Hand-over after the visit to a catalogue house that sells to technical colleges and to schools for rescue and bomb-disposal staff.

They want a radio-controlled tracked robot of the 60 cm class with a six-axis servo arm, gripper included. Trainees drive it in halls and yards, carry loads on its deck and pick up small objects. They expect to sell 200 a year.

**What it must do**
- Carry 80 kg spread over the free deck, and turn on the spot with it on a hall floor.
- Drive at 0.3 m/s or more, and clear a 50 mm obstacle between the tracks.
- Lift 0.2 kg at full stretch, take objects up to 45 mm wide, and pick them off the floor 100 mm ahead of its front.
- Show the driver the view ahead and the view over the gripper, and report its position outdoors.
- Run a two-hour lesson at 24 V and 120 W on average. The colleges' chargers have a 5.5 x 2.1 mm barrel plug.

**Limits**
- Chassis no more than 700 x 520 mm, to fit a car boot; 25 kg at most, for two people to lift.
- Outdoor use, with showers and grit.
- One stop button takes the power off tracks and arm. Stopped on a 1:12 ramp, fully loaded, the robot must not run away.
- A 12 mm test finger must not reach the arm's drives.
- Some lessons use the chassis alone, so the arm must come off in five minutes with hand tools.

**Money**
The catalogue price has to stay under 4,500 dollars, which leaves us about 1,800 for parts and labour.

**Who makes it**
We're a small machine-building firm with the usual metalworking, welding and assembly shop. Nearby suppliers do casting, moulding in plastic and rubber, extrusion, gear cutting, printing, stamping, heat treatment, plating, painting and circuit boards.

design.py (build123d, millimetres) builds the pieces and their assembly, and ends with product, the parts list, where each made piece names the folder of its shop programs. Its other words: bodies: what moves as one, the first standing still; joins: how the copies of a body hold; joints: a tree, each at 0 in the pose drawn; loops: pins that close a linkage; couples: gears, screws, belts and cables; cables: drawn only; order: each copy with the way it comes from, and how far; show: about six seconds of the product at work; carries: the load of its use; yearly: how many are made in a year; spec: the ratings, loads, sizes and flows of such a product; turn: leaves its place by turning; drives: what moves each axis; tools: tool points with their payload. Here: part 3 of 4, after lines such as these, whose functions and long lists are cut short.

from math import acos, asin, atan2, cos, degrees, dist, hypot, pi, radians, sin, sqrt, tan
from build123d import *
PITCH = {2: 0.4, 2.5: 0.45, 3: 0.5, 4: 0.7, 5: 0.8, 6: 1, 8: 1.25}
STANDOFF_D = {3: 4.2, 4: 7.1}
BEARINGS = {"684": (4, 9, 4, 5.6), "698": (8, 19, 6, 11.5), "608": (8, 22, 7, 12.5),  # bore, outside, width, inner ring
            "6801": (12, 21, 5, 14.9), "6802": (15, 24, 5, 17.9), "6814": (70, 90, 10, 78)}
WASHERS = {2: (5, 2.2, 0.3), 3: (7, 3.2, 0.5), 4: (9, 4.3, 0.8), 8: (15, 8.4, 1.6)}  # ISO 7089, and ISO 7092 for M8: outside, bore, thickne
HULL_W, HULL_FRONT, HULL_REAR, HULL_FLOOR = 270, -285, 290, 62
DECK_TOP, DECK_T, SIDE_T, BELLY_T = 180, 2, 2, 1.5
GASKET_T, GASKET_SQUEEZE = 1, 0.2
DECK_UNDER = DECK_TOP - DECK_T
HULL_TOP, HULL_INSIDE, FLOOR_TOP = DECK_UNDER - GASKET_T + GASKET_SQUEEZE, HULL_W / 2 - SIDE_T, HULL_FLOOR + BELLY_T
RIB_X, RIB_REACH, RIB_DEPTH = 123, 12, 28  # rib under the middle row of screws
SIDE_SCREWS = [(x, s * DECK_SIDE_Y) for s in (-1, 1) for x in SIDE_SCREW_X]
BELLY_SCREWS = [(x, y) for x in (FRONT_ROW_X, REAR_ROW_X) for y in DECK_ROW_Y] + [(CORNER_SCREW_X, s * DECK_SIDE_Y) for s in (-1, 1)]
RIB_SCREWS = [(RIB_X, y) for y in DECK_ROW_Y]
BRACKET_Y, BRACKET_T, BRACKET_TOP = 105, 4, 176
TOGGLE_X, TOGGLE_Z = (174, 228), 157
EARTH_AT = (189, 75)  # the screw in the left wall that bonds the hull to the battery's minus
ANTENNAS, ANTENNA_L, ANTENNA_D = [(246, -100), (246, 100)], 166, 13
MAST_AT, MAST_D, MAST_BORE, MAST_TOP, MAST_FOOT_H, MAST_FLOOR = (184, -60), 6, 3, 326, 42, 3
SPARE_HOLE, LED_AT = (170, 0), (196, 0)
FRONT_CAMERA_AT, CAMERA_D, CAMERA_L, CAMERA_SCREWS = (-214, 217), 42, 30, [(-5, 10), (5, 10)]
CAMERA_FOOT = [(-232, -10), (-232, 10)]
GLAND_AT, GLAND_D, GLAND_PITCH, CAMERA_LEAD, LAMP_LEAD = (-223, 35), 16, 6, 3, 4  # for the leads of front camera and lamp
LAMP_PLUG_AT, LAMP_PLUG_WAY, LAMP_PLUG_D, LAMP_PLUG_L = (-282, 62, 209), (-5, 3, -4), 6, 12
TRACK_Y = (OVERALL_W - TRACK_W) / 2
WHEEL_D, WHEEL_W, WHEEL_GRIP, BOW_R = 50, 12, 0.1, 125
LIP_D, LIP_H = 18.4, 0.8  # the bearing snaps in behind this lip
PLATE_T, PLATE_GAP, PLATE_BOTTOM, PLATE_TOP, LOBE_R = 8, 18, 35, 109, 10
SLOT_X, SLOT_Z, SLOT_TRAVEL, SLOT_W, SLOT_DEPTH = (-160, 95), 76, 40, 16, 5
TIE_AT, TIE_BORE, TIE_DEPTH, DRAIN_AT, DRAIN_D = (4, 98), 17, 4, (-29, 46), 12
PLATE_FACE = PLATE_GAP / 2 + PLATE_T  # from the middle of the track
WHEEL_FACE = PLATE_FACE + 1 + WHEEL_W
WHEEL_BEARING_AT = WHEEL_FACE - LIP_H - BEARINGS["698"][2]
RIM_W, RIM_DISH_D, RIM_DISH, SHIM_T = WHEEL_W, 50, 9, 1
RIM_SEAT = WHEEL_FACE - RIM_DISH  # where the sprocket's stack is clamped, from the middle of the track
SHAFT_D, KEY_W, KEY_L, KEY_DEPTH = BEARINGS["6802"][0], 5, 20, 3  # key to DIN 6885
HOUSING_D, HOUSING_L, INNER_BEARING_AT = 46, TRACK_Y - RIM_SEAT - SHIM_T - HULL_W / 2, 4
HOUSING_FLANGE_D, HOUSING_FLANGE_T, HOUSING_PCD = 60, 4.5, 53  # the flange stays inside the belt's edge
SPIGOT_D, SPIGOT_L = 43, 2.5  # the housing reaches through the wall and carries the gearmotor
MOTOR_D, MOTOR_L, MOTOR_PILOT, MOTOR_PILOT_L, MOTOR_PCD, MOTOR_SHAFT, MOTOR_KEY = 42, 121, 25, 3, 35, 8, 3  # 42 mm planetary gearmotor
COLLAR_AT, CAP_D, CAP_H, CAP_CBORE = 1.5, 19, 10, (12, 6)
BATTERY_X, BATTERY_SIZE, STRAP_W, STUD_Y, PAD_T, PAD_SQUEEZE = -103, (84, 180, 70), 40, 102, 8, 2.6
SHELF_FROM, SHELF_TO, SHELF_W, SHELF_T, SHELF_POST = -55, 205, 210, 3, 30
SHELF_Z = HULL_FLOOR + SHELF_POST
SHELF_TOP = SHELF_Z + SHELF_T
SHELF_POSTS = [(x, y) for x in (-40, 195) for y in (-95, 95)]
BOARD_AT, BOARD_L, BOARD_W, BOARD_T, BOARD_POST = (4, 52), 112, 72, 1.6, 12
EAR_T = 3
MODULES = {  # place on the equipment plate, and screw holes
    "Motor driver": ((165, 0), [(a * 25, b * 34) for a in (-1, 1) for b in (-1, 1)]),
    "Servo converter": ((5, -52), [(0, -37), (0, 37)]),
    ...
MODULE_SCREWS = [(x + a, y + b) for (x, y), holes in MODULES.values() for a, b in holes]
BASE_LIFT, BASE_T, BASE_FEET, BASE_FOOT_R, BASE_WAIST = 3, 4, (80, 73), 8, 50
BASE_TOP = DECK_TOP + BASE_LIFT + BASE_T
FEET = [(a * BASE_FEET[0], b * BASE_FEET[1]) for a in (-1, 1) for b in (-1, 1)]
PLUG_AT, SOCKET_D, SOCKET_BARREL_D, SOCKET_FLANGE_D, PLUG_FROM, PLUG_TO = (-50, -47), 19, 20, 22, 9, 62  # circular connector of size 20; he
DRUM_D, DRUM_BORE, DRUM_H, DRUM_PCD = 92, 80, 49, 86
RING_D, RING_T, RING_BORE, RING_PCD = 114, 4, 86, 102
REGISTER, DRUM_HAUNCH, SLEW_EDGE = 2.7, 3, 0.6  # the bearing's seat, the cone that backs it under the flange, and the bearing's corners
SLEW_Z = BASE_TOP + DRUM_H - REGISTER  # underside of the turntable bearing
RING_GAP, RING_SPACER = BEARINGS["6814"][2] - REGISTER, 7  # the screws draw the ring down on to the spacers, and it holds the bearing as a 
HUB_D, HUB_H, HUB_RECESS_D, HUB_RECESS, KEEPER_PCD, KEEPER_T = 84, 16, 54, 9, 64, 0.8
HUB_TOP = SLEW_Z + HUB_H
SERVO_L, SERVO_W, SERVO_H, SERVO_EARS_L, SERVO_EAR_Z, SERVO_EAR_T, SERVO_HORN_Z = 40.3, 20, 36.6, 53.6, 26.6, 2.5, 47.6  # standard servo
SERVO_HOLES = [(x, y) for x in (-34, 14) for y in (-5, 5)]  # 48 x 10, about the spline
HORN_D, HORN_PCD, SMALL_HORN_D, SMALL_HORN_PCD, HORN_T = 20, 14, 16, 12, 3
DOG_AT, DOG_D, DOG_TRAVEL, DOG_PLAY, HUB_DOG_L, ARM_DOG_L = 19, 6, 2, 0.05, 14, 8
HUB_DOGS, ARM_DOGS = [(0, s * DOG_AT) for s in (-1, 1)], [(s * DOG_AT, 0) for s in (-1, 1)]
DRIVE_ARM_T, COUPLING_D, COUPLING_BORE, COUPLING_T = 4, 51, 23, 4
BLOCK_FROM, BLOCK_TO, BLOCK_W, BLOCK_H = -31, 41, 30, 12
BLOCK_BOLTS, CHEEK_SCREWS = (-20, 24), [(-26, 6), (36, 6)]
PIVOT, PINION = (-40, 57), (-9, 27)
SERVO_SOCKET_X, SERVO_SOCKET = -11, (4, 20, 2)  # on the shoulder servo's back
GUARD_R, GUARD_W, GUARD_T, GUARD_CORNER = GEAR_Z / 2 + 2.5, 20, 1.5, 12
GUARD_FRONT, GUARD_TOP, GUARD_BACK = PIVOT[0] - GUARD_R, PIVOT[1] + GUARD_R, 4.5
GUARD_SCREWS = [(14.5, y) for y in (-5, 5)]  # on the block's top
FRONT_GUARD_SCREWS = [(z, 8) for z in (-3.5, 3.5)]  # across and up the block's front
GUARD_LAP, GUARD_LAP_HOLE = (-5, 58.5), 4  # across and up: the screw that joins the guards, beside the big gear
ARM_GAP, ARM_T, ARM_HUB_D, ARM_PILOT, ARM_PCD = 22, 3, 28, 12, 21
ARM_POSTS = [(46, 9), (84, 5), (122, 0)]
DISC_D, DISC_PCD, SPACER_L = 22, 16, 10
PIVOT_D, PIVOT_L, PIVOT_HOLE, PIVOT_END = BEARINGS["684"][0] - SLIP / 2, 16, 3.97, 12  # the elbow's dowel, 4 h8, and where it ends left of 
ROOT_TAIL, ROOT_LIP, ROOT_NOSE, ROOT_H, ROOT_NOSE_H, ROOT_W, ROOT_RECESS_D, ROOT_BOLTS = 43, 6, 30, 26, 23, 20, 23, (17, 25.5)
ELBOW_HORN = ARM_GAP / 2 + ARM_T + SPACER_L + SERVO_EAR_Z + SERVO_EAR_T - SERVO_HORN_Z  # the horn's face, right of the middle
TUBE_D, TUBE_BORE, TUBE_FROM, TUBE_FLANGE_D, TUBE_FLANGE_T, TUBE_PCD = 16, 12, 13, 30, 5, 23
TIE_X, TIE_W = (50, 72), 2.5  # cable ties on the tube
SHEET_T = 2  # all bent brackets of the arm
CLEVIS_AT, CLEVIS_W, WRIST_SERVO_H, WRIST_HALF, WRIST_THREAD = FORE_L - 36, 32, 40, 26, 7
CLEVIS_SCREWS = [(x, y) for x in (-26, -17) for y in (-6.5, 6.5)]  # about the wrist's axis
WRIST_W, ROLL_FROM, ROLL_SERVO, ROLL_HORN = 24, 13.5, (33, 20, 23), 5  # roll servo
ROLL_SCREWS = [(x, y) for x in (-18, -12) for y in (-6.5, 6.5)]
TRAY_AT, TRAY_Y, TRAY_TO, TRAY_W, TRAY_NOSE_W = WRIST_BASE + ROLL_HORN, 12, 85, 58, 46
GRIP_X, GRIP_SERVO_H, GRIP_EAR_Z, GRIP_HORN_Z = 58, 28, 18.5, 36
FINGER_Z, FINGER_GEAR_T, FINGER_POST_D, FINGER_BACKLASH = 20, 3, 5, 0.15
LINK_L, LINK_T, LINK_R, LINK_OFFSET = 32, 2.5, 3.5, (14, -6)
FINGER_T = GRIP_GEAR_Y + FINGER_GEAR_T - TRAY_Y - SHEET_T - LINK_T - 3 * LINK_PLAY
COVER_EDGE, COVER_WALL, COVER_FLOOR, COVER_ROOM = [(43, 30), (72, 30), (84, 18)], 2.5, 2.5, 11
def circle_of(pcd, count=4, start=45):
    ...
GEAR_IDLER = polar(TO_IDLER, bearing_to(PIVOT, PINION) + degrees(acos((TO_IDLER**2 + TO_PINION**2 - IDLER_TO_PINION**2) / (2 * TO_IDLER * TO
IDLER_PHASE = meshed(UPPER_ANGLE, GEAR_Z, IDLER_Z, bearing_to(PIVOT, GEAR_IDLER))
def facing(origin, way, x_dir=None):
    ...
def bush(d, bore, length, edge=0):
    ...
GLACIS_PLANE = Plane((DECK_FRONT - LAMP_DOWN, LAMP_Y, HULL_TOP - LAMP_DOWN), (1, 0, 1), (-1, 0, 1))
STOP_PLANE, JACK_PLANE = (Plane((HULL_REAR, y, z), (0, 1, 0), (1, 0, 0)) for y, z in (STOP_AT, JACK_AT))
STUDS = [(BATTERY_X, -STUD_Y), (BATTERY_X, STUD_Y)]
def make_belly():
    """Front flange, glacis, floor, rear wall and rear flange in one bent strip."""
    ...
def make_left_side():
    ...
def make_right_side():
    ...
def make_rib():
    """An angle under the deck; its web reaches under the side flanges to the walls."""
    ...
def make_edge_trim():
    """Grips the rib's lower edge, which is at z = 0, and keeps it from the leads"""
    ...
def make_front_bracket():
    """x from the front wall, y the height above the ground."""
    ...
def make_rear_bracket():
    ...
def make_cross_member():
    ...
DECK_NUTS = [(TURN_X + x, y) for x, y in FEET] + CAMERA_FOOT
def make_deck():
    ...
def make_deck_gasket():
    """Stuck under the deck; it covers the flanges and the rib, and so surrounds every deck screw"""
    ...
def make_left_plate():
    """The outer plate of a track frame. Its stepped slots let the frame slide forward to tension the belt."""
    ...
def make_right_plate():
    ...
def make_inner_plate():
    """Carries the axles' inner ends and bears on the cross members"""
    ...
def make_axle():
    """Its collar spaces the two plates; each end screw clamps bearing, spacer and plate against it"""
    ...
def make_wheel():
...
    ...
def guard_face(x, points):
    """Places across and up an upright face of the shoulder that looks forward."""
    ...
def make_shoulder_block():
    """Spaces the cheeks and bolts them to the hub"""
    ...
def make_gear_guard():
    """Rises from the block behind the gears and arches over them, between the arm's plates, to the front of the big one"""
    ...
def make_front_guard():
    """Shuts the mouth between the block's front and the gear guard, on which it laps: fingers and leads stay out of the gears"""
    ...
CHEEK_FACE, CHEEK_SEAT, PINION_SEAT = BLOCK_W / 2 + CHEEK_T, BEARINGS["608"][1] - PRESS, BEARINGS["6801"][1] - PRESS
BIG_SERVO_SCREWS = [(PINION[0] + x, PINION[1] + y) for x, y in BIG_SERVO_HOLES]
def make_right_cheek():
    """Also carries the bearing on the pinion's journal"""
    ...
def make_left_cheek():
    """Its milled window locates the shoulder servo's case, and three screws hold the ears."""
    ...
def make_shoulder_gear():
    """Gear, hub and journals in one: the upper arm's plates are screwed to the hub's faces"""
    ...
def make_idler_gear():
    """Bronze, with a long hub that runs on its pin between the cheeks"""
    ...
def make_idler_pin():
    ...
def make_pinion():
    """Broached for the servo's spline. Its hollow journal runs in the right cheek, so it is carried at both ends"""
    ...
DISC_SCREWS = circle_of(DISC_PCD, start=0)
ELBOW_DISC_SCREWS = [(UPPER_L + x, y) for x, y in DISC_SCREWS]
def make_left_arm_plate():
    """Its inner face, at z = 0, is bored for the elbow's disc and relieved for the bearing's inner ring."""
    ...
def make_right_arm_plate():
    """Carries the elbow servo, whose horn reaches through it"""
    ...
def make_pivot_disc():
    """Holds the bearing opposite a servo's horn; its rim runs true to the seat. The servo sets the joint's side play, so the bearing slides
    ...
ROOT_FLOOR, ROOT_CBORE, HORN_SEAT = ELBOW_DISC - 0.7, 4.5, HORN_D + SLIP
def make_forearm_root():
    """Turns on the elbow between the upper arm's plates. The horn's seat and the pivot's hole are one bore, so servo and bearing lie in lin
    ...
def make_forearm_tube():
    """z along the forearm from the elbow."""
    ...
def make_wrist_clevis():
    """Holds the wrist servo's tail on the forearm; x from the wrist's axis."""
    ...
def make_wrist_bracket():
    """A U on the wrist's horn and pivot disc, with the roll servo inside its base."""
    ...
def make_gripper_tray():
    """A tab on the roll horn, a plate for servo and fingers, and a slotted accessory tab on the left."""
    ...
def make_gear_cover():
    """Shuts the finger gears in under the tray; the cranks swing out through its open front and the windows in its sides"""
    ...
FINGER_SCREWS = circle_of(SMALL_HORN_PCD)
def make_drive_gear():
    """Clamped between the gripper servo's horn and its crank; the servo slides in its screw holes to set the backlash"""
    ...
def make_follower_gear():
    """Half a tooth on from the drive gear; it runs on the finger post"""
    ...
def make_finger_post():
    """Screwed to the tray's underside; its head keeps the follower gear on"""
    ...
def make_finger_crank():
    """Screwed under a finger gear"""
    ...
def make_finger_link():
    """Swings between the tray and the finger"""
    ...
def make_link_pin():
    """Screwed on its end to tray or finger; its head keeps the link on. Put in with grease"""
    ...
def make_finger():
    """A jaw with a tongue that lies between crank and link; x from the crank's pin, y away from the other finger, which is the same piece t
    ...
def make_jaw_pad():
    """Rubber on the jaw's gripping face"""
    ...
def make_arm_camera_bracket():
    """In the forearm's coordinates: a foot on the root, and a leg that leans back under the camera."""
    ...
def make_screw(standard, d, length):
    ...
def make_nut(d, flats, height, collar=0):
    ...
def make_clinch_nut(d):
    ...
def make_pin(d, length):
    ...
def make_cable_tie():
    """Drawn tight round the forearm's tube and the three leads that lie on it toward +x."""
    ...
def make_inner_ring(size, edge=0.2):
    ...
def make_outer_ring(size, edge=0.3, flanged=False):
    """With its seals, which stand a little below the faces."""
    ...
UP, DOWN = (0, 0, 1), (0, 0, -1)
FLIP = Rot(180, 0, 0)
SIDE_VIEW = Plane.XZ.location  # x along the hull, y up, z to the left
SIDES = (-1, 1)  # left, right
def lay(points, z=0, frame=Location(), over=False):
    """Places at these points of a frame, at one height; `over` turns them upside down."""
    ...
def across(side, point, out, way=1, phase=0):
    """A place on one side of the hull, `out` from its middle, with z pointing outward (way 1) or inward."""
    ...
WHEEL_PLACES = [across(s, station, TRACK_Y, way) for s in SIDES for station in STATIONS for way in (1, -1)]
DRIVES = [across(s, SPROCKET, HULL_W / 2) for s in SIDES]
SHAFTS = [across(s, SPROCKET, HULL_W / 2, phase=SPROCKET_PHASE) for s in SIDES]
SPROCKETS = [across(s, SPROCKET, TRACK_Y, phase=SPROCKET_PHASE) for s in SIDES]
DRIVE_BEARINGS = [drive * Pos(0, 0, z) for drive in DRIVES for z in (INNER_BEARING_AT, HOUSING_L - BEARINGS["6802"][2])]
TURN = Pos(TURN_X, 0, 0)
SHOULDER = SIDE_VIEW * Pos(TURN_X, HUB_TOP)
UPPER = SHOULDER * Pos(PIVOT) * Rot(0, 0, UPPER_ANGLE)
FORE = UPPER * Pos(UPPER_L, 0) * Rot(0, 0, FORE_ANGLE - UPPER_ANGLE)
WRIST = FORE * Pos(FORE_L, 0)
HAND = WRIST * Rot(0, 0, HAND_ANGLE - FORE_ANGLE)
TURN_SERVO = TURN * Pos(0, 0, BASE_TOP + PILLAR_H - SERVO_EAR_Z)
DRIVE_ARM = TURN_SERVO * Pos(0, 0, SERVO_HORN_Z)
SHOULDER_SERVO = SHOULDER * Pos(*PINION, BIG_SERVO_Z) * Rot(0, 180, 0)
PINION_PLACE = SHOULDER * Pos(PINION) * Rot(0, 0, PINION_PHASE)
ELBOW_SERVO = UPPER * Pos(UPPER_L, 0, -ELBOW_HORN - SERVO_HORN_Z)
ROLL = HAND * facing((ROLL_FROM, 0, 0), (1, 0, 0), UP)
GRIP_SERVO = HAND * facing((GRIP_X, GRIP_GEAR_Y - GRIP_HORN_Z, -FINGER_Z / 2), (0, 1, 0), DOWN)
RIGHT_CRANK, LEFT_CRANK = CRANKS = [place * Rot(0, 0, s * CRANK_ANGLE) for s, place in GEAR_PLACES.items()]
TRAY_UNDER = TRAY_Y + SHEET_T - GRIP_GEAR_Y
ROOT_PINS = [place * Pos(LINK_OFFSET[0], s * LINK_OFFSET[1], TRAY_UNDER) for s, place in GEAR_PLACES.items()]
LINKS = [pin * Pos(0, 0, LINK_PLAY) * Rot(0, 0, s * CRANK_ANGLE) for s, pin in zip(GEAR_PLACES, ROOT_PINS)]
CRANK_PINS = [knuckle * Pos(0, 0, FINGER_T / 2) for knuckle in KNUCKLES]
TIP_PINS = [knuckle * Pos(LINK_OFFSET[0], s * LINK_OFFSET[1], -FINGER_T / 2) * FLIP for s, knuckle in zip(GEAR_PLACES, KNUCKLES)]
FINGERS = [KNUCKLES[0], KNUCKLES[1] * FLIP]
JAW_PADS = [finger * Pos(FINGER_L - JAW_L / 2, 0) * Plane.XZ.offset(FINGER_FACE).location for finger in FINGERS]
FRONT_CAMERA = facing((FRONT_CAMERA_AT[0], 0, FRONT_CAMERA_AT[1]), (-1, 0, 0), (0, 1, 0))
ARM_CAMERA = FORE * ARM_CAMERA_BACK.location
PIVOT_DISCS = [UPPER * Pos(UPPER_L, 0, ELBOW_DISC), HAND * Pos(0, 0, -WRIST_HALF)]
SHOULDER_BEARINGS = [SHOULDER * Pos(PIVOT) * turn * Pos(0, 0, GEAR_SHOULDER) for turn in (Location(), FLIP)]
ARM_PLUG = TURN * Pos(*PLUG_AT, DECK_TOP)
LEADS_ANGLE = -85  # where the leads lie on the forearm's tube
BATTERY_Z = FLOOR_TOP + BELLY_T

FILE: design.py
ARM_FACE = ARM_GAP / 2 + ARM_T
LAMP_PLUG = facing(LAMP_PLUG_AT, LAMP_PLUG_WAY)
EARTH = across(-1, EARTH_AT, HULL_W / 2)
SLOT_WASHERS = [across(s, (x, SLOT_Z), TRACK_Y + PLATE_FACE - SLOT_DEPTH) for s in SIDES for x in SLOT_X]
PINION_BEARING = SHOULDER * Pos(*PINION, -CHEEK_FACE)
BLOCK_WASHERS = lay([(x, 0) for x in BLOCK_BOLTS], HUB_TOP + BLOCK_H, TURN)
GUARD_NUT = SHOULDER * guard_face(GUARD_FRONT, [GUARD_LAP])[0] * FLIP


def both_faces(points, z, frame):
    return lay(points, z, frame) + lay(points, -z, frame, over=True)


BRIGHT, BLACK = "stainless steel", "blackened steel"
# Every screw into metal is put in with medium thread lock; those whose name says so come with it applied.
SCREWS = {  # standard, thread, length, finish, places
    "Deck screw, thread lock": ("ISO4762", 5, 8, BRIGHT, lay(SIDE_SCREWS + BELLY_SCREWS + RIB_SCREWS, DECK_TOP)),
    "Axle screw, thread lock": ("ISO7380-2", 5, 8, BRIGHT, [place * Pos(0, 0, WHEEL_FACE - LIP_H) for place in WHEEL_PLACES]),
    "Slot bolt": ("ISO4762", 8, 45, BLACK, [washer * Pos(0, 0, WASHERS[8][2]) for washer in SLOT_WASHERS]),  # tightened to 15 N m
    "Tie bolt": ("ISO4762", 8, 30, BLACK, [across(s, TIE_AT, TRACK_Y + PLATE_FACE - TIE_DEPTH) for s in SIDES]),
    "Housing screw": ("ISO4762", 4, 6, BRIGHT, [place for drive in DRIVES for place in lay(circle_of(HOUSING_PCD), -SIDE_T, drive, over=True)]),
    "Motor screw": ("ISO4762", 4, 25, BLACK, [place for drive in DRIVES for place in lay(circle_of(MOTOR_PCD), HOUSING_L - HOUSING_CBORE, drive)]),
    "Sprocket screw, thread lock": ("ISO4762", 6, 16, BLACK, [place * Pos(0, 0, RIM_SEAT + CAP_H - CAP_CBORE[1]) for place in SPROCKETS]),
    "Earth screw": ("ISO7380", 4, 10, BRIGHT, [EARTH]),
    "Plate screw": ("ISO4762", 4, 12, BRIGHT, lay(SHELF_POSTS, SHELF_TOP)),
    "Module screw": ("ISO7380", 3, 6, BRIGHT, lay(MODULE_SCREWS, SHELF_TOP + EAR_T)),
    "Board screw": ("ISO7380", 3, 6, BRIGHT, lay(BOARD_POSTS, SHELF_Z + BOARD_POST + BOARD_T)),
    "Mast screw": ("ISO4026", 3, 5, BRIGHT, [facing((MAST_AT[0], MAST_AT[1] - MAST_FOOT_D / 2, DECK_TOP + MAST_SCREW_Z), (0, -1, 0))]),
    "Bracket screw, thread lock": ("ISO7380", 4, 8, BLACK, lay(CAMERA_FOOT, DECK_TOP + SHEET_T)),
    "Camera screw": ("ISO7380", 3, 6, BRIGHT, [place for camera in (FRONT_CAMERA, ARM_CAMERA) for place in lay(CAMERA_SCREWS, -SHEET_T, camera, over=True)]),
    "Foot screw": ("ISO4762", 4, 12, BLACK, lay(FEET, BASE_TOP, TURN)),
    "Drum screw": ("ISO7380", 3, 10, BLACK, lay(DRUM_SCREWS, BASE_TOP - BASE_T, TURN, over=True)),
    "Pillar screw": ("ISO7380", 3, 10, BLACK, lay(SERVO_HOLES, BASE_TOP - BASE_T, TURN, over=True)),
    "Turntable servo screw": ("ISO7380", 3, 8, BRIGHT, lay(SERVO_HOLES, SERVO_EAR_Z + SERVO_EAR_T, TURN_SERVO)),
    "Ring screw": ("ISO7380", 3, 16, BRIGHT, lay(RING_SCREWS, BASE_TOP + DRUM_H + RING_GAP + RING_T, TURN)),
    "Keeper screw": ("ISO7380", 3, 6, BRIGHT, lay(KEEPERS, SLEW_Z - KEEPER_T, TURN, over=True)),
    "Drive arm screw": ("ISO7380", 3, 8, BRIGHT, lay(circle_of(HORN_PCD, start=0), DRIVE_ARM_T, DRIVE_ARM)),
    "Block screw": ("ISO7380", 4, 20, BLACK, [washer * Pos(0, 0, WASHERS[4][2]) for washer in BLOCK_WASHERS]),
    "Guard screw": ("ISO7380", 3, 6, BLACK, lay(GUARD_SCREWS, HUB_TOP + BLOCK_H + GUARD_T, TURN)),
    "Front guard screw": ("ISO7380", 3, 6, BLACK, [SHOULDER * place for place in guard_face(BLOCK_FROM - GUARD_T, FRONT_GUARD_SCREWS) + guard_face(GUARD_FRONT - 2 * GUARD_T, [GUARD_LAP])]),
    "Cheek screw": ("ISO7380", 3, 10, BRIGHT, both_faces(CHEEK_SCREWS, CHEEK_FACE, SHOULDER)),
    "Shoulder servo screw": ("ISO7380", 3, 8, BRIGHT, lay(BIG_SERVO_SCREWS, CHEEK_FACE + BIG_EAR_T, SHOULDER)),
    "Idler screw, thread lock": ("ISO7380", 4, 8, BRIGHT, both_faces([GEAR_IDLER], CHEEK_FACE, SHOULDER)),
    "Pinion screw, thread lock": ("ISO7380", 4, 8, BRIGHT, [PINION_PLACE * Pos(0, 0, -WASHERS[4][2]) * FLIP]),
    "Pivot screw, thread lock": ("ISO7380-2", 5, 8, BRIGHT, [place * Pos(0, 0, BEARINGS["608"][2]) for place in SHOULDER_BEARINGS]),
    "Gear screw": ("ISO10642", 3, 8, BLACK, both_faces(circle_of(ARM_PCD), ARM_FACE, UPPER)),
    "Post screw": ("ISO7380", 3, 8, BLACK, both_faces(ARM_POSTS, ARM_FACE, UPPER)),
    "Elbow servo screw": ("ISO7380", 3, 16, BLACK, lay(SERVO_HOLES, SERVO_EAR_Z - WASHERS[3][2], ELBOW_SERVO, over=True)),
    "Elbow disc screw": ("ISO7380", 3, 6, BLACK, lay(ELBOW_DISC_SCREWS, ARM_FACE, UPPER)),
    "Elbow horn screw": ("ISO4762", 3, 12, BLACK, lay(circle_of(HORN_PCD, start=0), ROOT_FLOOR - ROOT_CBORE, FORE)),
    "Tube screw": ("ISO4762", 3, 25, BLACK, [FORE * facing((x, -ROOT_NOSE_H / 2 - SHEET_T, 0), (0, -1, 0)) for x in ROOT_BOLTS]),
    "Flange screw": ("ISO7380", 3, 6, BLACK, lay(circle_of(TUBE_PCD), CLEVIS_AT + SHEET_T, FORE * Plane.YZ.location)),
    "Clevis screw": ("ISO7380", 2.5, 8, BLACK, both_faces(CLEVIS_SCREWS, WRIST_SERVO_H / 2 + SHEET_T, WRIST)),
    "Stub screw": ("ISO4762", 2, 5, BRIGHT, lay([(0, 0)], -WRIST_HALF - WASHERS[2][2], WRIST, over=True)),
    "Wrist horn screw": ("ISO7380", 3, 6, BRIGHT, lay([(0, 0), *circle_of(HORN_PCD, start=0)], WRIST_HALF + SHEET_T, HAND)),
    "Wrist disc screw": ("ISO7380", 3, 6, BRIGHT, lay(DISC_SCREWS, -WRIST_HALF - SHEET_T, HAND, over=True)),
    "Roll servo screw": ("ISO4762", 2, 6, BLACK, lay(ROLL_SCREWS, ROLL_SERVO[2] + SHEET_T, ROLL)),
    "Roll horn screw": ("ISO4762", 2, 5, BRIGHT, lay(circle_of(SMALL_HORN_PCD), ROLL_SERVO[2] + ROLL_HORN + SHEET_T, ROLL)),
    "Gripper servo screw": ("ISO7380", 3, 6, BRIGHT, lay(SERVO_HOLES, GRIP_EAR_Z, GRIP_SERVO, over=True) + lay(SERVO_HOLES[::2], GRIP_EAR_Z + SERVO_EAR_T + SPACER_L + SHEET_T, GRIP_SERVO)),
    "Gear cover screw": ("ISO7380", 3, 20, BRIGHT, lay(SERVO_HOLES[1::2], GRIP_EAR_Z + SERVO_EAR_T + SPACER_L + SHEET_T + COVER_ROOM + COVER_FLOOR, GRIP_SERVO)),
    "Finger post screw, thread lock": ("ISO7380", 3, 8, BRIGHT, [HAND * facing((GRIP_X, TRAY_Y, FINGER_Z / 2), (0, -1, 0))]),
    "Drive finger screw": ("ISO4762", 2, 8, BLACK, lay(FINGER_SCREWS, FINGER_GEAR_T + LINK_T, RIGHT_CRANK)),
    "Follower finger screw": ("ISO4762", 2, 5, BLACK, lay(FINGER_SCREWS, FINGER_GEAR_T + LINK_T, LEFT_CRANK)),
    "Link screw, thread lock": ("ISO4762", 2, 6, BRIGHT, [pin * Pos(0, 0, -t) * FLIP for pins, t in ((ROOT_PINS, SHEET_T), (CRANK_PINS + TIP_PINS, FINGER_T)) for pin in pins])}


def at(places, piece):
    return [place * piece for place in places]


def screws(name):
    standard, d, length, _, places = SCREWS[name]
    return at(places, make_screw(standard, d, length))


def on_shelf(name):
    return Pos(*MODULES[name][0], SHELF_TOP)

if __name__ == "__main__":
    assembly = Compound(children=[
        make_belly(),  # Belly-1
        SIDE_VIEW * Pos(0, 0, HULL_W / 2) * make_left_side(),  # Left side-1
        SIDE_VIEW * Pos(0, 0, -HULL_W / 2) * make_right_side(),  # Right side-1
        Pos(RIB_X, 0, HULL_TOP) * make_rib(),  # Rib-1
        Pos(RIB_X + RIB_REACH - SIDE_T / 2, 0, HULL_TOP - RIB_DEPTH) * make_edge_trim(),  # Edge trim-1
        *at([SIDE_VIEW * Pos(x, SLOT_Z) for x in SLOT_X], make_cross_member()),  # Cross member
        *at([SIDE_VIEW * Pos(HULL_FRONT, 0, -s * BRACKET_Y) for s in SIDES], make_front_bracket()),  # Front bracket
        *at([SIDE_VIEW * Pos(HULL_REAR, 0, -s * BRACKET_Y) for s in SIDES], make_rear_bracket()),  # Rear bracket
        *at(lay(SIDE_SCREWS + RIB_SCREWS, HULL_TOP - SIDE_T, over=True) + lay(BELLY_SCREWS, HULL_TOP - BELLY_T, over=True), make_clinch_nut(5)),  # Hull nut
        *at(lay(SHELF_POSTS, HULL_FLOOR), bush(STANDOFF_D[4], 4, SHELF_POST)),  # Plate post
        *at(lay(STUDS, HULL_FLOOR), make_pin(4, 12)),  # Battery stud
        *screws("Earth screw"),  # Earth screw
        EARTH * Pos(0, 0, -SIDE_T) * FLIP * make_nut(4, 7, 3.2, 1.8),  # Earth nut-1
        Pos(0, 0, DECK_UNDER) * make_deck(),  # Deck-1
        Pos(0, 0, DECK_UNDER - GASKET_T) * make_deck_gasket(),  # Deck gasket-1
        *at(lay(DECK_NUTS, DECK_UNDER, over=True), make_clinch_nut(4)),  # Deck nut
        *screws("Deck screw, thread lock"),  # Deck screw, thread lock

        SIDE_VIEW * Pos(0, 0, TRACK_Y + PLATE_GAP / 2) * make_left_plate(),  # Left plate-1
        SIDE_VIEW * Pos(0, 0, -TRACK_Y - PLATE_GAP / 2) * make_right_plate(),  # Right plate-1
        *at([SIDE_VIEW * Pos(0, 0, z) for z in (TRACK_Y - PLATE_FACE, PLATE_GAP / 2 - TRACK_Y)], make_inner_plate()),  # Inner plate
        *at(WHEEL_PLACES[::2], make_axle()),  # Axle
        *at([place * Pos(0, 0, PLATE_FACE) for place in WHEEL_PLACES], make_wheel_spacer()),  # Wheel spacer
        *at([place * Pos(0, 0, WHEEL_FACE - WHEEL_W) for place in WHEEL_PLACES], make_wheel()),  # Wheel
        *at([place * Pos(0, 0, WHEEL_BEARING_AT) for place in WHEEL_PLACES], make_inner_ring("698")),  # Wheel bearing inner ring
        *at([place * Pos(0, 0, WHEEL_BEARING_AT) for place in WHEEL_PLACES], make_outer_ring("698")),  # Wheel bearing outer ring
        *screws("Axle screw, thread lock"),  # Axle screw, thread lock
        *at([across(s, point, TRACK_Y - PLATE_GAP / 2) for s in SIDES for point in (*((x, SLOT_Z) for x in SLOT_X), TIE_AT)], make_plate_sleeve()),  # Plate sleeve
        *at(SLOT_WASHERS, bush(*WASHERS[8])),  # Slot washer
        *screws("Slot bolt"),  # Slot bolt
        *screws("Tie bolt"),  # Tie bolt
        *at([SIDE_VIEW * Pos(0, 0, -s * TRACK_Y) for s in SIDES], make_track()),  # Track

        *at([drive * Pos(0, 0, -SPIGOT_L) for drive in DRIVES], make_gearmotor()),  # Gearmotor
        *at([shaft * Pos(0, 0, -SPIGOT_L) for shaft in SHAFTS], make_gearmotor_shaft()),  # Gearmotor shaft
        *at(DRIVES, make_bearing_housing()),  # Bearing housing
        *screws("Housing screw"),  # Housing screw
        *screws("Motor screw"),  # Motor screw
        *at(DRIVE_BEARINGS, make_inner_ring("6802")),  # Drive bearing inner ring
        *at(DRIVE_BEARINGS, make_outer_ring("6802")),  # Drive bearing outer ring
        *at([drive * Pos(0, 0, INNER_BEARING_AT + BEARINGS["6802"][2]) for drive in DRIVES], make_bearing_spacer()),  # Bearing spacer
        *at(SHAFTS, make_drive_shaft()),  # Drive shaft
        *at([drive * Pos(0, 0, HOUSING_L) for drive in DRIVES], bush(21, SHAFT_D + 0.1, SHIM_T)),  # Shim
        *at([place * Pos(SHAFT_D / 2 - KEY_DEPTH, 0, 0) for place in SPROCKETS], make_key()),  # Key
        *at(SPROCKETS, make_sprocket()),  # Sprocket
        *at([place * turn for place in SPROCKETS for turn in (FLIP, Location())], make_sprocket_rim()),  # Sprocket rim
        *at([place * Pos(0, 0, RIM_SEAT) for place in SPROCKETS], make_sprocket_cap()),  # Sprocket cap
        *screws("Sprocket screw, thread lock"),  # Sprocket screw, thread lock

        Pos(BATTERY_X, 0, FLOOR_TOP) * make_battery_tray(),  # Battery tray-1
        Pos(BATTERY_X, 0, BATTERY_Z) * make_battery(),  # Battery-1
        Pos(BATTERY_X, 0, BATTERY_Z + BATTERY_SIZE[2] - PAD_SQUEEZE) * make_battery_pad(),  # Battery pad-1
        Pos(BATTERY_X, 0, BATTERY_Z) * make_battery_strap(),  # Battery strap-1
        *at(lay(STUDS, BATTERY_Z + BELLY_T), make_nut(4, 7, 3.2, 1.8)),  # Strap nut
        Pos(0, 0, SHELF_Z) * make_equipment_plate(),  # Equipment plate-1
        *screws("Plate screw"),  # Plate screw
        *at(lay(BOARD_POSTS, SHELF_Z), bush(STANDOFF_D[3], 3, BOARD_POST)),  # Board post
        Pos(*BOARD_AT, SHELF_Z + BOARD_POST) * make_control_board(),  # Control board-1
        *screws("Board screw"),  # Board screw
        on_shelf("Motor driver") * make_motor_driver(),  # Motor driver-1
        on_shelf("Servo converter") * make_servo_converter(),  # Servo converter-1
        on_shelf("Video converter") * make_video_converter(),  # Video converter-1
        on_shelf("Terminal block") * make_terminal_block(),  # Terminal block-1
        on_shelf("Fuse block") * make_fuse_block(),  # Fuse block-1
        on_shelf("Relay") * make_relay(),  # Relay-1
        on_shelf("Brake relay") * make_brake_relay(),  # Brake relay-1
        on_shelf("Receiver") * make_receiver(),  # Receiver-1
        on_shelf("Video transmitter") * make_video_transmitter(),  # Video transmitter-1
        *screws("Module screw"),  # Module screw
        *at([across(-1, (x, TOGGLE_Z), HULL_W / 2) for x in TOGGLE_X], make_toggle()),  # Toggle switch
        *at([across(-1, (x, TOGGLE_Z), HULL_W / 2) for x in TOGGLE_X], make_nut(12, 14, 2.5)),  # Toggle nut
        STOP_PLANE.location * make_stop_button(),  # Stop button-1
        STOP_PLANE.location * Pos(0, 0, -BELLY_T) * FLIP * make_nut(16, 19, 3),  # Stop button nut-1
        JACK_PLANE.location * make_charge_socket(),  # Charge socket-1
        JACK_PLANE.location * Pos(0, 0, -BELLY_T) * FLIP * make_nut(8, 13, 4),  # Socket nut-1
        JACK_PLANE.location * make_socket_cap(),  # Socket cap-1
        GLACIS_PLANE.location * Pos(0, 0, -BELLY_T) * FLIP * make_nut(8, 13, 6.8),  # Lamp nut-1
        GLACIS_PLANE.location * make_lamp(),  # Lamp-1
        LAMP_PLUG * make_lamp_plug(),  # Lamp plug-1
        *at(lay(ANTENNAS, DECK_TOP), make_antenna_socket()),  # Antenna socket
        Pos(*ANTENNAS[0], DECK_TOP + SMA_FLANGE) * make_antenna(),  # Control antenna-1
        Pos(*ANTENNAS[1], DECK_TOP + SMA_FLANGE) * make_antenna(),  # Antenna-1
        *at(lay(ANTENNAS, DECK_UNDER, over=True), make_nut(SMA_D, 8, 2)),  # Antenna nut
        Pos(*MAST_AT, DECK_TOP) * bush(MAST_FOOT_D, MAST_SEAL_BORE, MAST_SEAL_T),  # Mast seal-1
        Pos(*MAST_AT, DECK_TOP) * make_mast_foot(),  # Mast foot-1
        Pos(*MAST_AT, DECK_UNDER) * FLIP * make_nut(10, 16, 5),  # Mast nut-1
        Pos(*MAST_AT, DECK_TOP + MAST_FLOOR) * make_mast_tube(),  # Mast tube-1
        *screws("Mast screw"),  # Mast screw
        Pos(*MAST_AT, MAST_TOP) * make_mast_head(),  # Mast head-1
        Pos(*LED_AT, DECK_UNDER - 1) * make_led(),  # Status LED-1
        Pos(*SPARE_HOLE, DECK_TOP) * make_blanking_plug(),  # Blanking plug-1
        Pos(*GLAND_AT, DECK_TOP) * make_gland(),  # Gland-1
        Pos(*GLAND_AT, DECK_UNDER) * FLIP * make_nut(GLAND_D, 22, 5),  # Gland nut-1
        ARM_PLUG * make_arm_socket(),  # Arm socket-1
        ARM_PLUG * Pos(0, 0, -DECK_T) * FLIP * make_nut(SOCKET_D, 22, 3),  # Arm socket nut-1
        Pos(FRONT_CAMERA_AT[0], 0, DECK_TOP) * make_front_camera_bracket(),  # Front camera bracket-1
        *screws("Bracket screw, thread lock"),  # Bracket screw, thread lock
        *at([FRONT_CAMERA, ARM_CAMERA], make_camera()),  # Camera
        *screws("Camera screw"),  # Camera screw

        *at(lay(FEET, DECK_TOP, TURN), bush(10, 4.3, BASE_LIFT)),  # Foot spacer
        TURN * Pos(0, 0, BASE_TOP - BASE_T) * make_base_cross(),  # Base cross-1
        *screws("Foot screw"),  # Foot screw
        ARM_PLUG * make_arm_plug(),  # Arm plug-1
        *at(lay([(x, 0) for x in PILLAR_X], BASE_TOP, TURN), make_servo_pillar()),  # Servo pillar
        *screws("Pillar screw"),  # Pillar screw
        TURN_SERVO * make_standard_servo(),  # Turntable servo-1
        TURN_SERVO * make_standard_horn(),  # Turntable horn-1
        *screws("Turntable servo screw"),  # Turntable servo screw
        DRIVE_ARM * make_drive_arm(),  # Drive arm-1
        *screws("Drive arm screw"),  # Drive arm screw
        *at(lay(ARM_DOGS, 0, DRIVE_ARM), make_pin(DOG_D, ARM_DOG_L)),  # Arm dowel
        DRIVE_ARM * Pos(0, 0, DRIVE_ARM_T) * make_coupling_disc(),  # Coupling disc-1
        TURN * Pos(0, 0, BASE_TOP) * make_drum(),  # Drum-1
        TURN * Pos(0, 0, BASE_TOP) * GROMMET_PLACE * make_grommet(),  # Grommet-1
        *screws("Drum screw"),  # Drum screw
        TURN * Pos(0, 0, SLEW_Z) * make_outer_ring("6814", SLEW_EDGE),  # Turntable bearing outer ring-1
        TURN * Pos(0, 0, SLEW_Z) * make_inner_ring("6814", SLEW_EDGE),  # Turntable bearing inner ring-1
        *at(lay(RING_SCREWS, BASE_TOP + DRUM_H, TURN), bush(6, 3.2, RING_SPACER)),  # Ring spacer
        TURN * Pos(0, 0, BASE_TOP + DRUM_H + RING_GAP) * make_clamp_ring(),  # Clamp ring-1
        *screws("Ring screw"),  # Ring screw
        TURN * Pos(0, 0, SLEW_Z) * make_turntable_hub(),  # Turntable hub-1
        *at(lay(KEEPERS, SLEW_Z, TURN, over=True), bush(9, 3.2, KEEPER_T)),  # Keeper washer
        *screws("Keeper screw"),  # Keeper screw
        *at(lay(HUB_DOGS, HUB_TOP - 0.5, TURN, over=True), make_pin(DOG_D, HUB_DOG_L)),  # Drive dowel
        TURN * Pos(0, 0, HUB_TOP) * make_shoulder_block(),  # Shoulder block-1
        *at(BLOCK_WASHERS, bush(*WASHERS[4])),  # Block washer
        *screws("Block screw"),  # Block screw
        SHOULDER * Pos(0, 0, BLOCK_W / 2) * make_left_cheek(),  # Left cheek-1
        SHOULDER * Pos(0, 0, -CHEEK_FACE) * make_right_cheek(),  # Right cheek-1
        *screws("Cheek screw"),  # Cheek screw
        SHOULDER_SERVO * make_shoulder_servo(),  # Shoulder servo-1
        SHOULDER_SERVO * Pos(SERVO_SOCKET_X, 0) * make_servo_socket(),  # Shoulder servo socket-1
        PINION_PLACE * Pos(0, 0, BIG_SERVO_Z) * FLIP * make_shoulder_spindle(),  # Shoulder spindle-1
        *screws("Shoulder servo screw"),  # Shoulder servo screw
        PINION_PLACE * make_pinion(),  # Pinion-1
        PINION_PLACE * FLIP * bush(*WASHERS[4]),  # Pinion washer-1
        *screws("Pinion screw, thread lock"),  # Pinion screw, thread lock
        PINION_BEARING * make_outer_ring("6801"),  # Pinion bearing outer ring-1
        PINION_BEARING * make_inner_ring("6801"),  # Pinion bearing inner ring-1
        SHOULDER * Pos(GEAR_IDLER) * make_idler_pin(),  # Idler pin-1
        SHOULDER * Pos(GEAR_IDLER) * Rot(0, 0, IDLER_PHASE) * make_idler_gear(),  # Idler gear-1
        *screws("Idler screw, thread lock"),  # Idler screw, thread lock
        SHOULDER * make_gear_guard(),  # Gear guard-1
        GUARD_NUT * make_clinch_nut(3),  # Guard nut-1
        *screws("Guard screw"),  # Guard screw
        SHOULDER * make_front_guard(),  # Front guard-1
        *screws("Front guard screw"),  # Front guard screw
        *at(SHOULDER_BEARINGS, make_outer_ring("608", flanged=True)),  # Shoulder bearing outer ring
        *at(SHOULDER_BEARINGS, make_inner_ring("608")),  # Shoulder bearing inner ring
        *screws("Pivot screw, thread lock"),  # Pivot screw, thread lock

        UPPER * make_shoulder_gear(),  # Shoulder gear-1
        UPPER * Pos(0, 0, ARM_GAP / 2) * make_left_arm_plate(),  # Left arm plate-1
        UPPER * Pos(0, 0, -ARM_FACE) * make_right_arm_plate(),  # Right arm plate-1
        *screws("Gear screw"),  # Gear screw
        *at(lay(ARM_POSTS, -ARM_GAP / 2, UPPER), bush(6, 3, ARM_GAP)),  # Arm post
        *screws("Post screw"),  # Post screw
        *at(lay(SERVO_HOLES, SERVO_EAR_Z + SERVO_EAR_T, ELBOW_SERVO), bush(5, 3.2, SPACER_L)),  # Servo spacer
        *at(lay(SERVO_HOLES, SERVO_EAR_Z, ELBOW_SERVO, over=True), bush(*WASHERS[3])),  # Servo washer
        ELBOW_SERVO * make_standard_servo(),  # Elbow servo-1
        FORE * Pos(0, 0, -ELBOW_HORN - SERVO_HORN_Z) * make_standard_horn(),  # Elbow horn-1
        *screws("Elbow servo screw"),  # Elbow servo screw
        *at(PIVOT_DISCS, make_pivot_disc()),  # Pivot disc
        *at(PIVOT_DISCS, make_outer_ring("684")),  # Pivot bearing outer ring
        *at(PIVOT_DISCS, make_inner_ring("684")),  # Pivot bearing inner ring
        *screws("Elbow disc screw"),  # Elbow disc screw
        FORE * make_forearm_root(),  # Forearm root-1
        FORE * Pos(0, 0, PIVOT_END - PIVOT_L) * make_pin(PIVOT_D, PIVOT_L),  # Elbow pivot-1
        *screws("Elbow horn screw"),  # Elbow horn screw
        FORE * Plane.YZ.location * make_forearm_tube(),  # Forearm tube-1
        *at([FORE * Plane.YZ.offset(x).location * Rot(0, 0, LEADS_ANGLE) for x in TIE_X], make_cable_tie()),  # Cable tie
        FORE * make_arm_camera_bracket(),  # Arm camera bracket-1
        *screws("Tube screw"),  # Tube screw
        WRIST * make_wrist_clevis(),  # Wrist clevis-1
        *screws("Flange screw"),  # Flange screw
        WRIST * Pos(0, 0, -WRIST_SERVO_H / 2) * make_wrist_servo(),  # Wrist servo-1
        HAND * Pos(0, 0, -WRIST_SERVO_H / 2) * make_wrist_horn(),  # Wrist horn-1
        *screws("Clevis screw"),  # Clevis screw
        HAND * make_wrist_bracket(),  # Wrist bracket-1
        *screws("Wrist horn screw"),  # Wrist horn screw
        WRIST * Pos(0, 0, -WRIST_HALF) * FLIP * bush(*WASHERS[2]),  # Stub washer-1
        *screws("Stub screw"),  # Stub screw
        *screws("Wrist disc screw"),  # Wrist disc screw
        ROLL * make_roll_servo(),  # Roll servo-1
        ROLL * make_roll_horn(),  # Roll horn-1
        *screws("Roll servo screw"),  # Roll servo screw
        HAND * make_gripper_tray(),  # Gripper tray-1
        *screws("Roll horn screw"),  # Roll horn screw
        *at(lay(SERVO_HOLES, GRIP_EAR_Z + SERVO_EAR_T, GRIP_SERVO), bush(5, 3, SPACER_L)),  # Gripper post
        GRIP_SERVO * make_gripper_servo(),  # Gripper servo-1
        RIGHT_CRANK * Pos(0, 0, -GRIP_HORN_Z) * make_gripper_horn(),  # Gripper horn-1
        *screws("Gripper servo screw"),  # Gripper servo screw
        RIGHT_CRANK * make_drive_gear(),  # Drive gear-1
        LEFT_CRANK * make_follower_gear(),  # Follower gear-1
        LEFT_CRANK * Pos(0, 0, TRAY_UNDER) * make_finger_post(),  # Finger post-1
        *screws("Finger post screw, thread lock"),  # Finger post screw, thread lock
        *at([crank * Pos(0, 0, FINGER_GEAR_T) for crank in CRANKS], make_finger_crank()),  # Finger crank
        *screws("Drive finger screw"),  # Drive finger screw
        *screws("Follower finger screw"),  # Follower finger screw
        *at(LINKS, make_finger_link()),  # Finger link
        *at(FINGERS, make_finger()),  # Finger
        *at(JAW_PADS, make_jaw_pad()),  # Jaw pad
        *at(ROOT_PINS + CRANK_PINS + TIP_PINS, make_link_pin()),  # Link pin
        *screws("Link screw, thread lock"),  # Link screw, thread lock
        HAND * make_gear_cover(),  # Gear cover-1
        *screws("Gear cover screw"),  # Gear cover screw
    ])

# ================================================================ the product
def each(piece, *numbers):
    """Names of copies; without numbers, all the screws of that name."""
    return [f"{piece}-{n}" for n in numbers or range(1, len(SCREWS[piece][4]) + 1)]


def first(piece, count, after=0):
    return each(piece, *range(after + 1, after + count + 1))


def ones(*pieces):
    return [f"{piece}-1" for piece in pieces]


def spot(frame, *point):
    return [round(v, 3) for v in (frame * Pos(*point)).position]


def way(frame, *direction):
    return [round(v, 6) for v in (frame * Pos(*direction)).position - frame.position]


def thread(d, start, end, at=(0, 0), male=False, pitch=None):
    return {"male": male, "d": d, "pitch": pitch or PITCH[d], "from": [*at, start], "to": [*at, end]}


def made(piece, material, finish, **more):
    return {piece: {"folder": piece.lower().replace(" ", "_"), "material": material, "finish": finish, **more}}


def bought(piece, name, finish, material=None, grams=None, **more):
    return {piece: {"bought": name, "finish": finish, **({"material": material} if material else {}), **({"grams": grams} if grams else {}), **more}}


def screw_entry(piece, standard, d, length, finish, _):
    if standard == "ISO7380-2":
        return bought(piece, f"flanged button head screw ISO 7380-2, M{d} x {length}", finish, "stainless steel 304", threads=[thread(d, 0, -length, male=True)])
    return bought(piece, f"{standard} M{d}x{length}", finish)


def servo(joint, name, grams, horn_top, pcd, screw, case_threads=(), horn_threads=()):
    name += ", sealed to IP65"
    holes = [thread(screw, horn_top, horn_top - HORN_T, at) for at in circle_of(pcd, start=0 if screw == 3 else 45)]
    return {**bought(f"{joint} servo", name, "black plastic", "PA6-GF30", grams - 5, threads=list(case_threads)),
            **bought(f"{joint} horn", name, "aluminium", "aluminium 6061-T6", 5, threads=[*holes, *horn_threads])}


def bearing(piece, name, material=None, grams=(None, None)):
    return {key: entry for ring, mass in zip(("inner", "outer"), grams) for key, entry in bought(f"{piece} bearing {ring} ring", name, "steel", material, mass).items()}


STEEL, BAR, SHEET, TURNED = "mild steel S235", "aluminium 6061-T6", "aluminium 5052-H32", "free-cutting steel 11SMnPb30"
POWDER, ANODISED = "#141a26 paint", "#101217 anodised"
GEARMOTOR = "brushed DC motor 24 V 100 W with 42 mm planetary gear 78:1, 7 N m at 100 rpm, Hall encoder and suppression capacitors"
SHOULDER_SERVO_NAME = "digital servo 48 x 24 x 40, 7.2 V, 5 N m, 300 degrees, aluminium case, metal gears, potentiometer, sealed to IP65"
TOGGLE, STOP = "toggle switch 30 V DC 30 A, 12 mm bush", "emergency stop button 16 mm, latching, normally closed, 30 V 3 A"
ANTENNA = "external rod antenna {} on an SMA connector"
PIECES = [
    *(made(piece, "steel DC01", POWDER) for piece in ("Belly", "Rib", "Gear guard")),
    *(made(piece, STEEL, POWDER) for piece in ("Left side", "Right side", "Deck", "Cross member", "Front bracket", "Rear bracket")),
    made("Battery strap", "steel DC01", "zinc steel"), made("Deck gasket", "rubber EPDM", "black rubber"),
    *(made(piece, BAR, "#dcdde0 anodised") for piece in ("Left plate", "Right plate")),
    *(made(piece, BAR, ANODISED) for piece in ("Inner plate", "Plate sleeve", "Bearing housing", "Sprocket", "Sprocket rim", "Mast foot", "Base cross", "Drum", "Clamp ring",
                                               "Turntable hub", "Shoulder block", "Left cheek", "Right cheek", "Left arm plate", "Right arm plate", "Pivot disc", "Forearm root",
                                               "Forearm tube", "Drive arm", "Finger crank", "Finger link", "Finger")),
    *(made(piece, SHEET, ANODISED) for piece in ("Front camera bracket", "Wrist clevis", "Wrist bracket", "Gripper tray")),
    *(made(piece, SHEET, "aluminium") for piece in ("Battery tray", "Equipment plate", "Arm camera bracket")),
    *(made(piece, TURNED, "zinc steel") for piece in ("Axle", "Wheel spacer", "Bearing spacer", "Sprocket cap")),
    *(made(piece, "steel C45", "#24262b zinc steel") for piece in ("Shoulder gear", "Pinion")),
    *(made(piece, "stainless steel 420", BRIGHT) for piece in ("Drive shaft", "Idler pin", "Drive gear", "Follower gear", "Link pin")),
    *(made(piece, "phosphor bronze", "bronze") for piece in ("Idler gear", "Finger post")),
    made("Mast tube", "alloy steel 42CrMo4", POWDER), made("Jaw pad", "rubber NR", "black rubber"),
    made("Wheel", "acetal (POM)", "#1c1e22 plastic"), made("Battery pad", "foam", "dark grey foam"), made("Control board", "FR4", "green"),
    made("Servo pillar", BAR, "aluminium"), made("Coupling disc", "acetal (POM)", "#1c1e22 plastic"), made("Gear cover", "acetal (POM)", "#1c1e22 plastic"), made("Front guard", "steel DC01", POWDER),
    *(screw_entry(piece, *screw) for piece, screw in SCREWS.items()),
    *(bearing(piece, f"BEARING {size}") for piece, size in (("Wheel", "698"), ("Drive", "6802"), ("Pinion", "6801"), ("Pivot", "684"))),  # all with rubber seals
    bearing("Shoulder", "flanged ball bearing F608-2RS, 8 x 22 x 7", "bearing steel 100Cr6", (3.5, 9.5)),
    bearing("Turntable", "ball bearing 6814-2RS, 70 x 90 x 10", "bearing steel 100Cr6", (58, 78)),
    bought("Hull nut", "CLINCH M5", "zinc steel"), bought("Deck nut", "CLINCH M4", "zinc steel"), bought("Guard nut", "CLINCH M3", "zinc steel"), bought("Battery stud", "STUD M4x12", "zinc steel"),
    bought("Plate post", f"STANDOFF M4x{SHELF_POST}", "zinc steel"), bought("Board post", f"STANDOFF M3x{BOARD_POST}", "zinc steel"),
    *(bought(piece, "ISO10511 M4", "zinc steel") for piece in ("Strap nut", "Earth nut")), bought("Socket nut", "ISO4035 M8x1", "zinc steel"), bought("Lamp nut", "ISO4032 M8", "zinc steel"),
    bought("Mast nut", "ISO4035 M10x1", "zinc steel"), bought("Mast seal", "bonded seal for M10, 10.7 x 16 x 1.5, steel ring with an EPDM lip", "zinc steel", STEEL),
    bought("Drive dowel", f"ISO2338 {DOG_D}x{HUB_DOG_L}", "steel"), bought("Arm dowel", f"ISO2338 {DOG_D}x{ARM_DOG_L}", "steel"),
    bought("Gland", "cable gland M16 x 1.5 with a two-hole seal", "black plastic", "PA6", threads=[thread(GLAND_D, 0, -8, male=True, pitch=1.5)]),
    bought("Gland nut", "gland lock nut M16 x 1.5", "black plastic", "PA6", threads=[thread(GLAND_D, 0, 5, pitch=1.5)]),

    bought("Slot washer", "hardened washer ISO 7092, 8.4 x 15 x 1.6", "zinc steel", "steel C45"), bought("Edge trim", "clip-on edge trim for 2 mm sheet, 250 long", "black rubber", "rubber EPDM"),
    bought("Socket cap", "dust cap for a 5.5 x 2.1 panel socket", "black rubber", "rubber EPDM"), bought("Lamp plug", "sealed in-line plug and socket, 2 poles of 3 A", "white plastic", "PA6"),
    bought("Servo washer", "ISO7089 M3", BRIGHT), bought("Keeper washer", "large washer ISO 7093, 3.2 x 9 x 0.8", BRIGHT, "stainless steel 304"),
    bought("Shim", "shim ring DIN 988 15 x 21 x 1", "steel", "spring steel"), *(bought(piece, "ISO7089 M4", BRIGHT) for piece in ("Pinion washer", "Block washer")),
    bought("Elbow pivot", f"dowel pin ISO 2338, 4 h8 x {PIVOT_L}", BRIGHT, "stainless steel 303"), bought("Stub washer", "ISO7089 M2", BRIGHT),
    bought("Key", "parallel key DIN 6885 A 5 x 5 x 20", "steel", "steel C45"),
    bought("Foot spacer", "round spacer 10 x 4.3 x 3", ANODISED, BAR), bought("Ring spacer", f"round spacer 6 x 3.2 x {RING_SPACER}", ANODISED, BAR),
    bought("Servo spacer", "round spacer 5 x 3.2 x 10", ANODISED, BAR), bought("Arm post", "round standoff M3 x 22, tapped through", ANODISED, BAR, threads=[thread(3, 0, ARM_GAP)]),
    bought("Gripper post", "round standoff M3 x 10, tapped through", ANODISED, BAR, threads=[thread(3, 0, SPACER_L)]),
    bought("Track", "endless corded rubber track, 90 wide, 60 pitches of 20.7", "#1b1d22 rubber", "rubber NR", 750),
    bought("Gearmotor", GEARMOTOR, "steel", STEEL, 720, threads=[thread(4, 0, -9, at) for at in circle_of(MOTOR_PCD)]), bought("Gearmotor shaft", GEARMOTOR, "steel", "steel C45", 20),
    bought("Battery", "lithium-ion battery 24 V 12 Ah with 40 A protection board (BMS) and thermistor", "blue plastic", "PVC", 1700),
    bought("Motor driver", "dual motor driver 24 V 2 x 12 A, 25 A peak, current limit set to 9.5 A, encoder inputs, serial input, regenerative braking", "#d2601a paint", BAR, 65),
    bought("Servo converter", "DC-DC converter 24 V to 7.2 V 20 A, potted", "aluminium", BAR, 250),
    bought("Video converter", "DC-DC converter 24 V to 12 V 3 A, potted, filtered", "aluminium", BAR, 40),
    bought("Terminal block", "terminal block, 6 poles, 32 A, with two bridges of 3 poles", "#1f7a63 plastic", "PA6 V0", 35),
    bought("Fuse block", "blade fuse block 32 V, 4 separate ways, with fuses of 30, 5, 3 and 10 A", "black plastic", "PA6 V0", 55),
    bought("Relay", "power relay, 24 V coil with diode, contact 40 A", "black plastic", "PBT-GF30 V0", 38),
    bought("Brake relay", "power relay, 24 V coil with diode, 2 changeover contacts of 30 A", "black plastic", "PBT-GF30 V0", 70),
    bought("Receiver", "radio receiver 868 / 915 MHz 5 V with a telemetry channel back to the handset, serial input and output, failsafe, external antenna", "black plastic", "ABS", 20),
    bought("Video transmitter", "video transmitter 2.4 GHz 12 V 4 W, two camera inputs, external antenna", ANODISED, BAR, 55),
    bought("Toggle switch", TOGGLE, "chrome", "brass C360", 24, threads=[thread(12, 0, 6, male=True, pitch=0.75)]),
    bought("Toggle nut", "panel nut M12 x 0.75", "chrome", "brass C360", threads=[thread(12, 0, 2.5, pitch=0.75)]),
    bought("Stop button", STOP, "red plastic", "PA6", 22, threads=[thread(16, 0, -14, male=True, pitch=1)]),
    *(bought(piece, f"panel nut M{d} x 1", "chrome", "brass C360", threads=[thread(d, 0, 3, pitch=1)]) for piece, d in (("Stop button nut", 16), ("Arm socket nut", SOCKET_D))),
    bought("Charge socket", "JACK 5.5x2.1", "chrome"), bought("Status LED", "LED 3", "clear"),
    bought("Lamp", "LED lamp 12 V 3 W, finned, with M8 stud", ANODISED, BAR, 40, threads=[thread(8, 0, -11, male=True)]),
    *(bought(piece, ANTENNA.format(band), "black plastic", "ASA", 18, threads=[thread(SMA_D, 0, 7, pitch=SMA_PITCH)])
      for piece, band in (("Antenna", "2.4 GHz 5 dBi"), ("Control antenna", "868 / 915 MHz 2 dBi"))),
    bought("Antenna socket", "SMA bulkhead socket", "chrome", "brass C360", threads=[thread(SMA_D, *ends, male=True, pitch=SMA_PITCH) for ends in ((0, -9), (SMA_FLANGE, SMA_FLANGE + 6))]),
    bought("Antenna nut", "SMA bulkhead nut 1/4-36", "brass", "brass C360", threads=[thread(SMA_D, 0, 2, pitch=SMA_PITCH)]),
    bought("Mast head", "satellite positioning receiver, 5 V, serial output", "black plastic", "ASA", 14),
    bought("Camera", "HD camera 12 V 1.5 W in a sealed case", "#1e2836 paint", BAR, 45, threads=[thread(3, 0, 6, at) for at in CAMERA_SCREWS]),
    bought("Grommet", "cable grommet for an 8 mm hole in a 6 mm wall", "black rubber", "rubber EPDM"), bought("Blanking plug", "blind grommet for a 10 mm hole", "black rubber", "rubber EPDM"),
    bought("Cable tie", "cable tie 100 x 2.5", "black plastic", "PA6"),
    bought("Arm socket", "circular panel socket of size 20, 19 poles of 5 A", "chrome", "zinc", 16,
           threads=[thread(SOCKET_D, 0, -SOCKET_THREAD, male=True, pitch=1), thread(SOCKET_BARREL_D, SOCKET_TOP, PLUG_FROM - 2, male=True, pitch=1)]),
    bought("Arm plug", "circular cable plug of size 20, 19 poles of 5 A, with cable clamp and boot", "#8f9591 paint", "zinc", 32, threads=[thread(SOCKET_BARREL_D, PLUG_FROM, SOCKET_TOP, pitch=1)]),
    servo("Turntable", "standard digital servo 7.2 V, 3.5 N m, 180 degrees, metal gears, potentiometer", 65, SERVO_HORN_Z, HORN_PCD, 3),
    bought("Shoulder servo", SHOULDER_SERVO_NAME, ANODISED, BAR, 110), bought("Shoulder servo socket", SHOULDER_SERVO_NAME, "white plastic", "PA6"),
    bought("Shoulder spindle", SHOULDER_SERVO_NAME, "steel", "steel C45", 7, threads=[thread(4, BIG_SERVO_Z - 0.5, BIG_SERVO_Z - 9.5)]),
    servo("Elbow", "standard digital servo 7.2 V, 2.5 N m, 180 degrees, metal gears, potentiometer", 62, SERVO_HORN_Z, HORN_PCD, 3),
    servo("Wrist", "dual-shaft digital servo 7.2 V, 2 N m, 180 degrees, metal gears, potentiometer", 58, WRIST_SERVO_H / 2 + WRIST_HALF, HORN_PCD, 3,
          [thread(2.5, *ends, at) for at in CLEVIS_SCREWS for ends in ((0, WRIST_THREAD), (WRIST_SERVO_H, WRIST_SERVO_H - WRIST_THREAD))] + [thread(2, WRIST_SERVO_H / 2 - WRIST_HALF, 0)],
          [thread(3, WRIST_SERVO_H / 2 + WRIST_HALF, WRIST_SERVO_H / 2 + WRIST_HALF - 6)]),
    servo("Roll", "compact digital servo 7.2 V, 1.1 N m, 180 degrees, metal gears, potentiometer", 26, ROLL_SERVO[2] + ROLL_HORN, SMALL_HORN_PCD, 2,
          [thread(2, ROLL_SERVO[2], ROLL_SERVO[2] - 5, at) for at in ROLL_SCREWS]),
    servo("Gripper", "low-profile digital servo 7.2 V, 1.1 N m, 180 degrees, metal gears, potentiometer", 42, GRIP_HORN_Z, SMALL_HORN_PCD, 2)]

HANDS = ("left", "right")
STATION_NAMES = ("road wheel 1", "road wheel 2", "road wheel 3", "road wheel 4", "idler", "top roller")
WHEELS = [f"{hand} {station} {disc}" for hand in HANDS for station in STATION_NAMES for disc in ("outer", "inner")]
WHEELS_A_SIDE = len(WHEELS) // 2
BODIES = {
    "hull": ["Belly-1"],
    "socket cap": ["Socket cap-1"],
    **{f"{hand} sprocket": [f"{piece}-{n}" for piece in ("Gearmotor shaft", "Drive shaft", "Bearing spacer", "Shim", "Key", "Sprocket", "Sprocket cap", "Sprocket screw, thread lock")]
       + each("Drive bearing inner ring", 2 * n - 1, 2 * n) + each("Sprocket rim", 2 * n - 1, 2 * n) for n, hand in enumerate(HANDS, 1)},
    **{wheel: [f"Wheel-{n}", f"Wheel bearing outer ring-{n}"] for n, wheel in enumerate(WHEELS, 1)},
    "turntable": ones("Turntable hub", "Turntable horn", "Drive arm", "Coupling disc", "Turntable bearing inner ring", "Shoulder block", "Left cheek", "Right cheek", "Shoulder servo",
                      "Shoulder servo socket", "Pinion bearing outer ring", "Idler pin", "Gear guard", "Guard nut", "Front guard")
    + first("Drive dowel", 2) + first("Arm dowel", 2) + first("Block washer", 2) + first("Keeper washer", 4) + each("Keeper screw") + each("Guard screw") + each("Front guard screw")
    + first("Shoulder bearing outer ring", 2) + each("Drive arm screw") + each("Block screw") + each("Cheek screw") + each("Shoulder servo screw") + each("Idler screw, thread lock"),
    "shoulder pinion": ones("Pinion", "Shoulder spindle", "Pinion washer", "Pinion screw, thread lock", "Pinion bearing inner ring"),
    "shoulder idler": ["Idler gear-1"],
    "upper arm": ones("Left arm plate", "Right arm plate", "Shoulder gear", "Elbow servo", "Pivot disc", "Pivot bearing outer ring") + first("Shoulder bearing inner ring", 2)
    + first("Arm post", 3) + first("Servo spacer", 4) + first("Servo washer", 4)
    + each("Pivot screw, thread lock") + each("Gear screw") + each("Post screw") + each("Elbow servo screw") + each("Elbow disc screw"),
    "forearm": ones("Forearm root", "Elbow horn", "Elbow pivot", "Forearm tube", "Arm camera bracket", "Wrist clevis", "Wrist servo", "Stub washer", "Stub screw") + ["Camera-2"] + each("Camera screw", 3, 4)
    + first("Pivot bearing inner ring", 2) + first("Cable tie", 2) + each("Elbow horn screw") + each("Tube screw") + each("Flange screw") + each("Clevis screw"),
    "wrist": ones("Wrist bracket", "Wrist horn", "Roll servo") + ["Pivot disc-2", "Pivot bearing outer ring-2"] + each("Wrist horn screw") + each("Wrist disc screw") + each("Roll servo screw"),
    "hand": ones("Gripper tray", "Gear cover", "Roll horn", "Gripper servo", "Finger post", "Finger post screw, thread lock") + each("Gear cover screw") + first("Gripper post", 4) + each("Roll horn screw") + each("Gripper servo screw")
    + first("Link pin", 2) + first("Link screw, thread lock", 2),
    "right crank": ones("Finger crank", "Drive gear", "Gripper horn") + each("Drive finger screw"),
    "left crank": ["Finger crank-2", "Follower gear-1"] + each("Follower finger screw"),
    **{f"{hand} link": [f"Finger link-{n}"] for n, hand in enumerate(HANDS[::-1], 1)},
    **{f"{hand} finger": [f"Finger-{n}", f"Jaw pad-{n}"] + each("Link pin", n + 2, n + 4) + each("Link screw, thread lock", n + 2, n + 4) for n, hand in enumerate(HANDS[::-1], 1)}}


def hinge(name, on, moves, frame, axis=UP, span=None):
    return {"name": name, "type": "hinge", "on": on, "moves": moves, "at": spot(frame, 0, 0, 0), "axis": way(frame, *axis), **({"range": span} if span else {})}
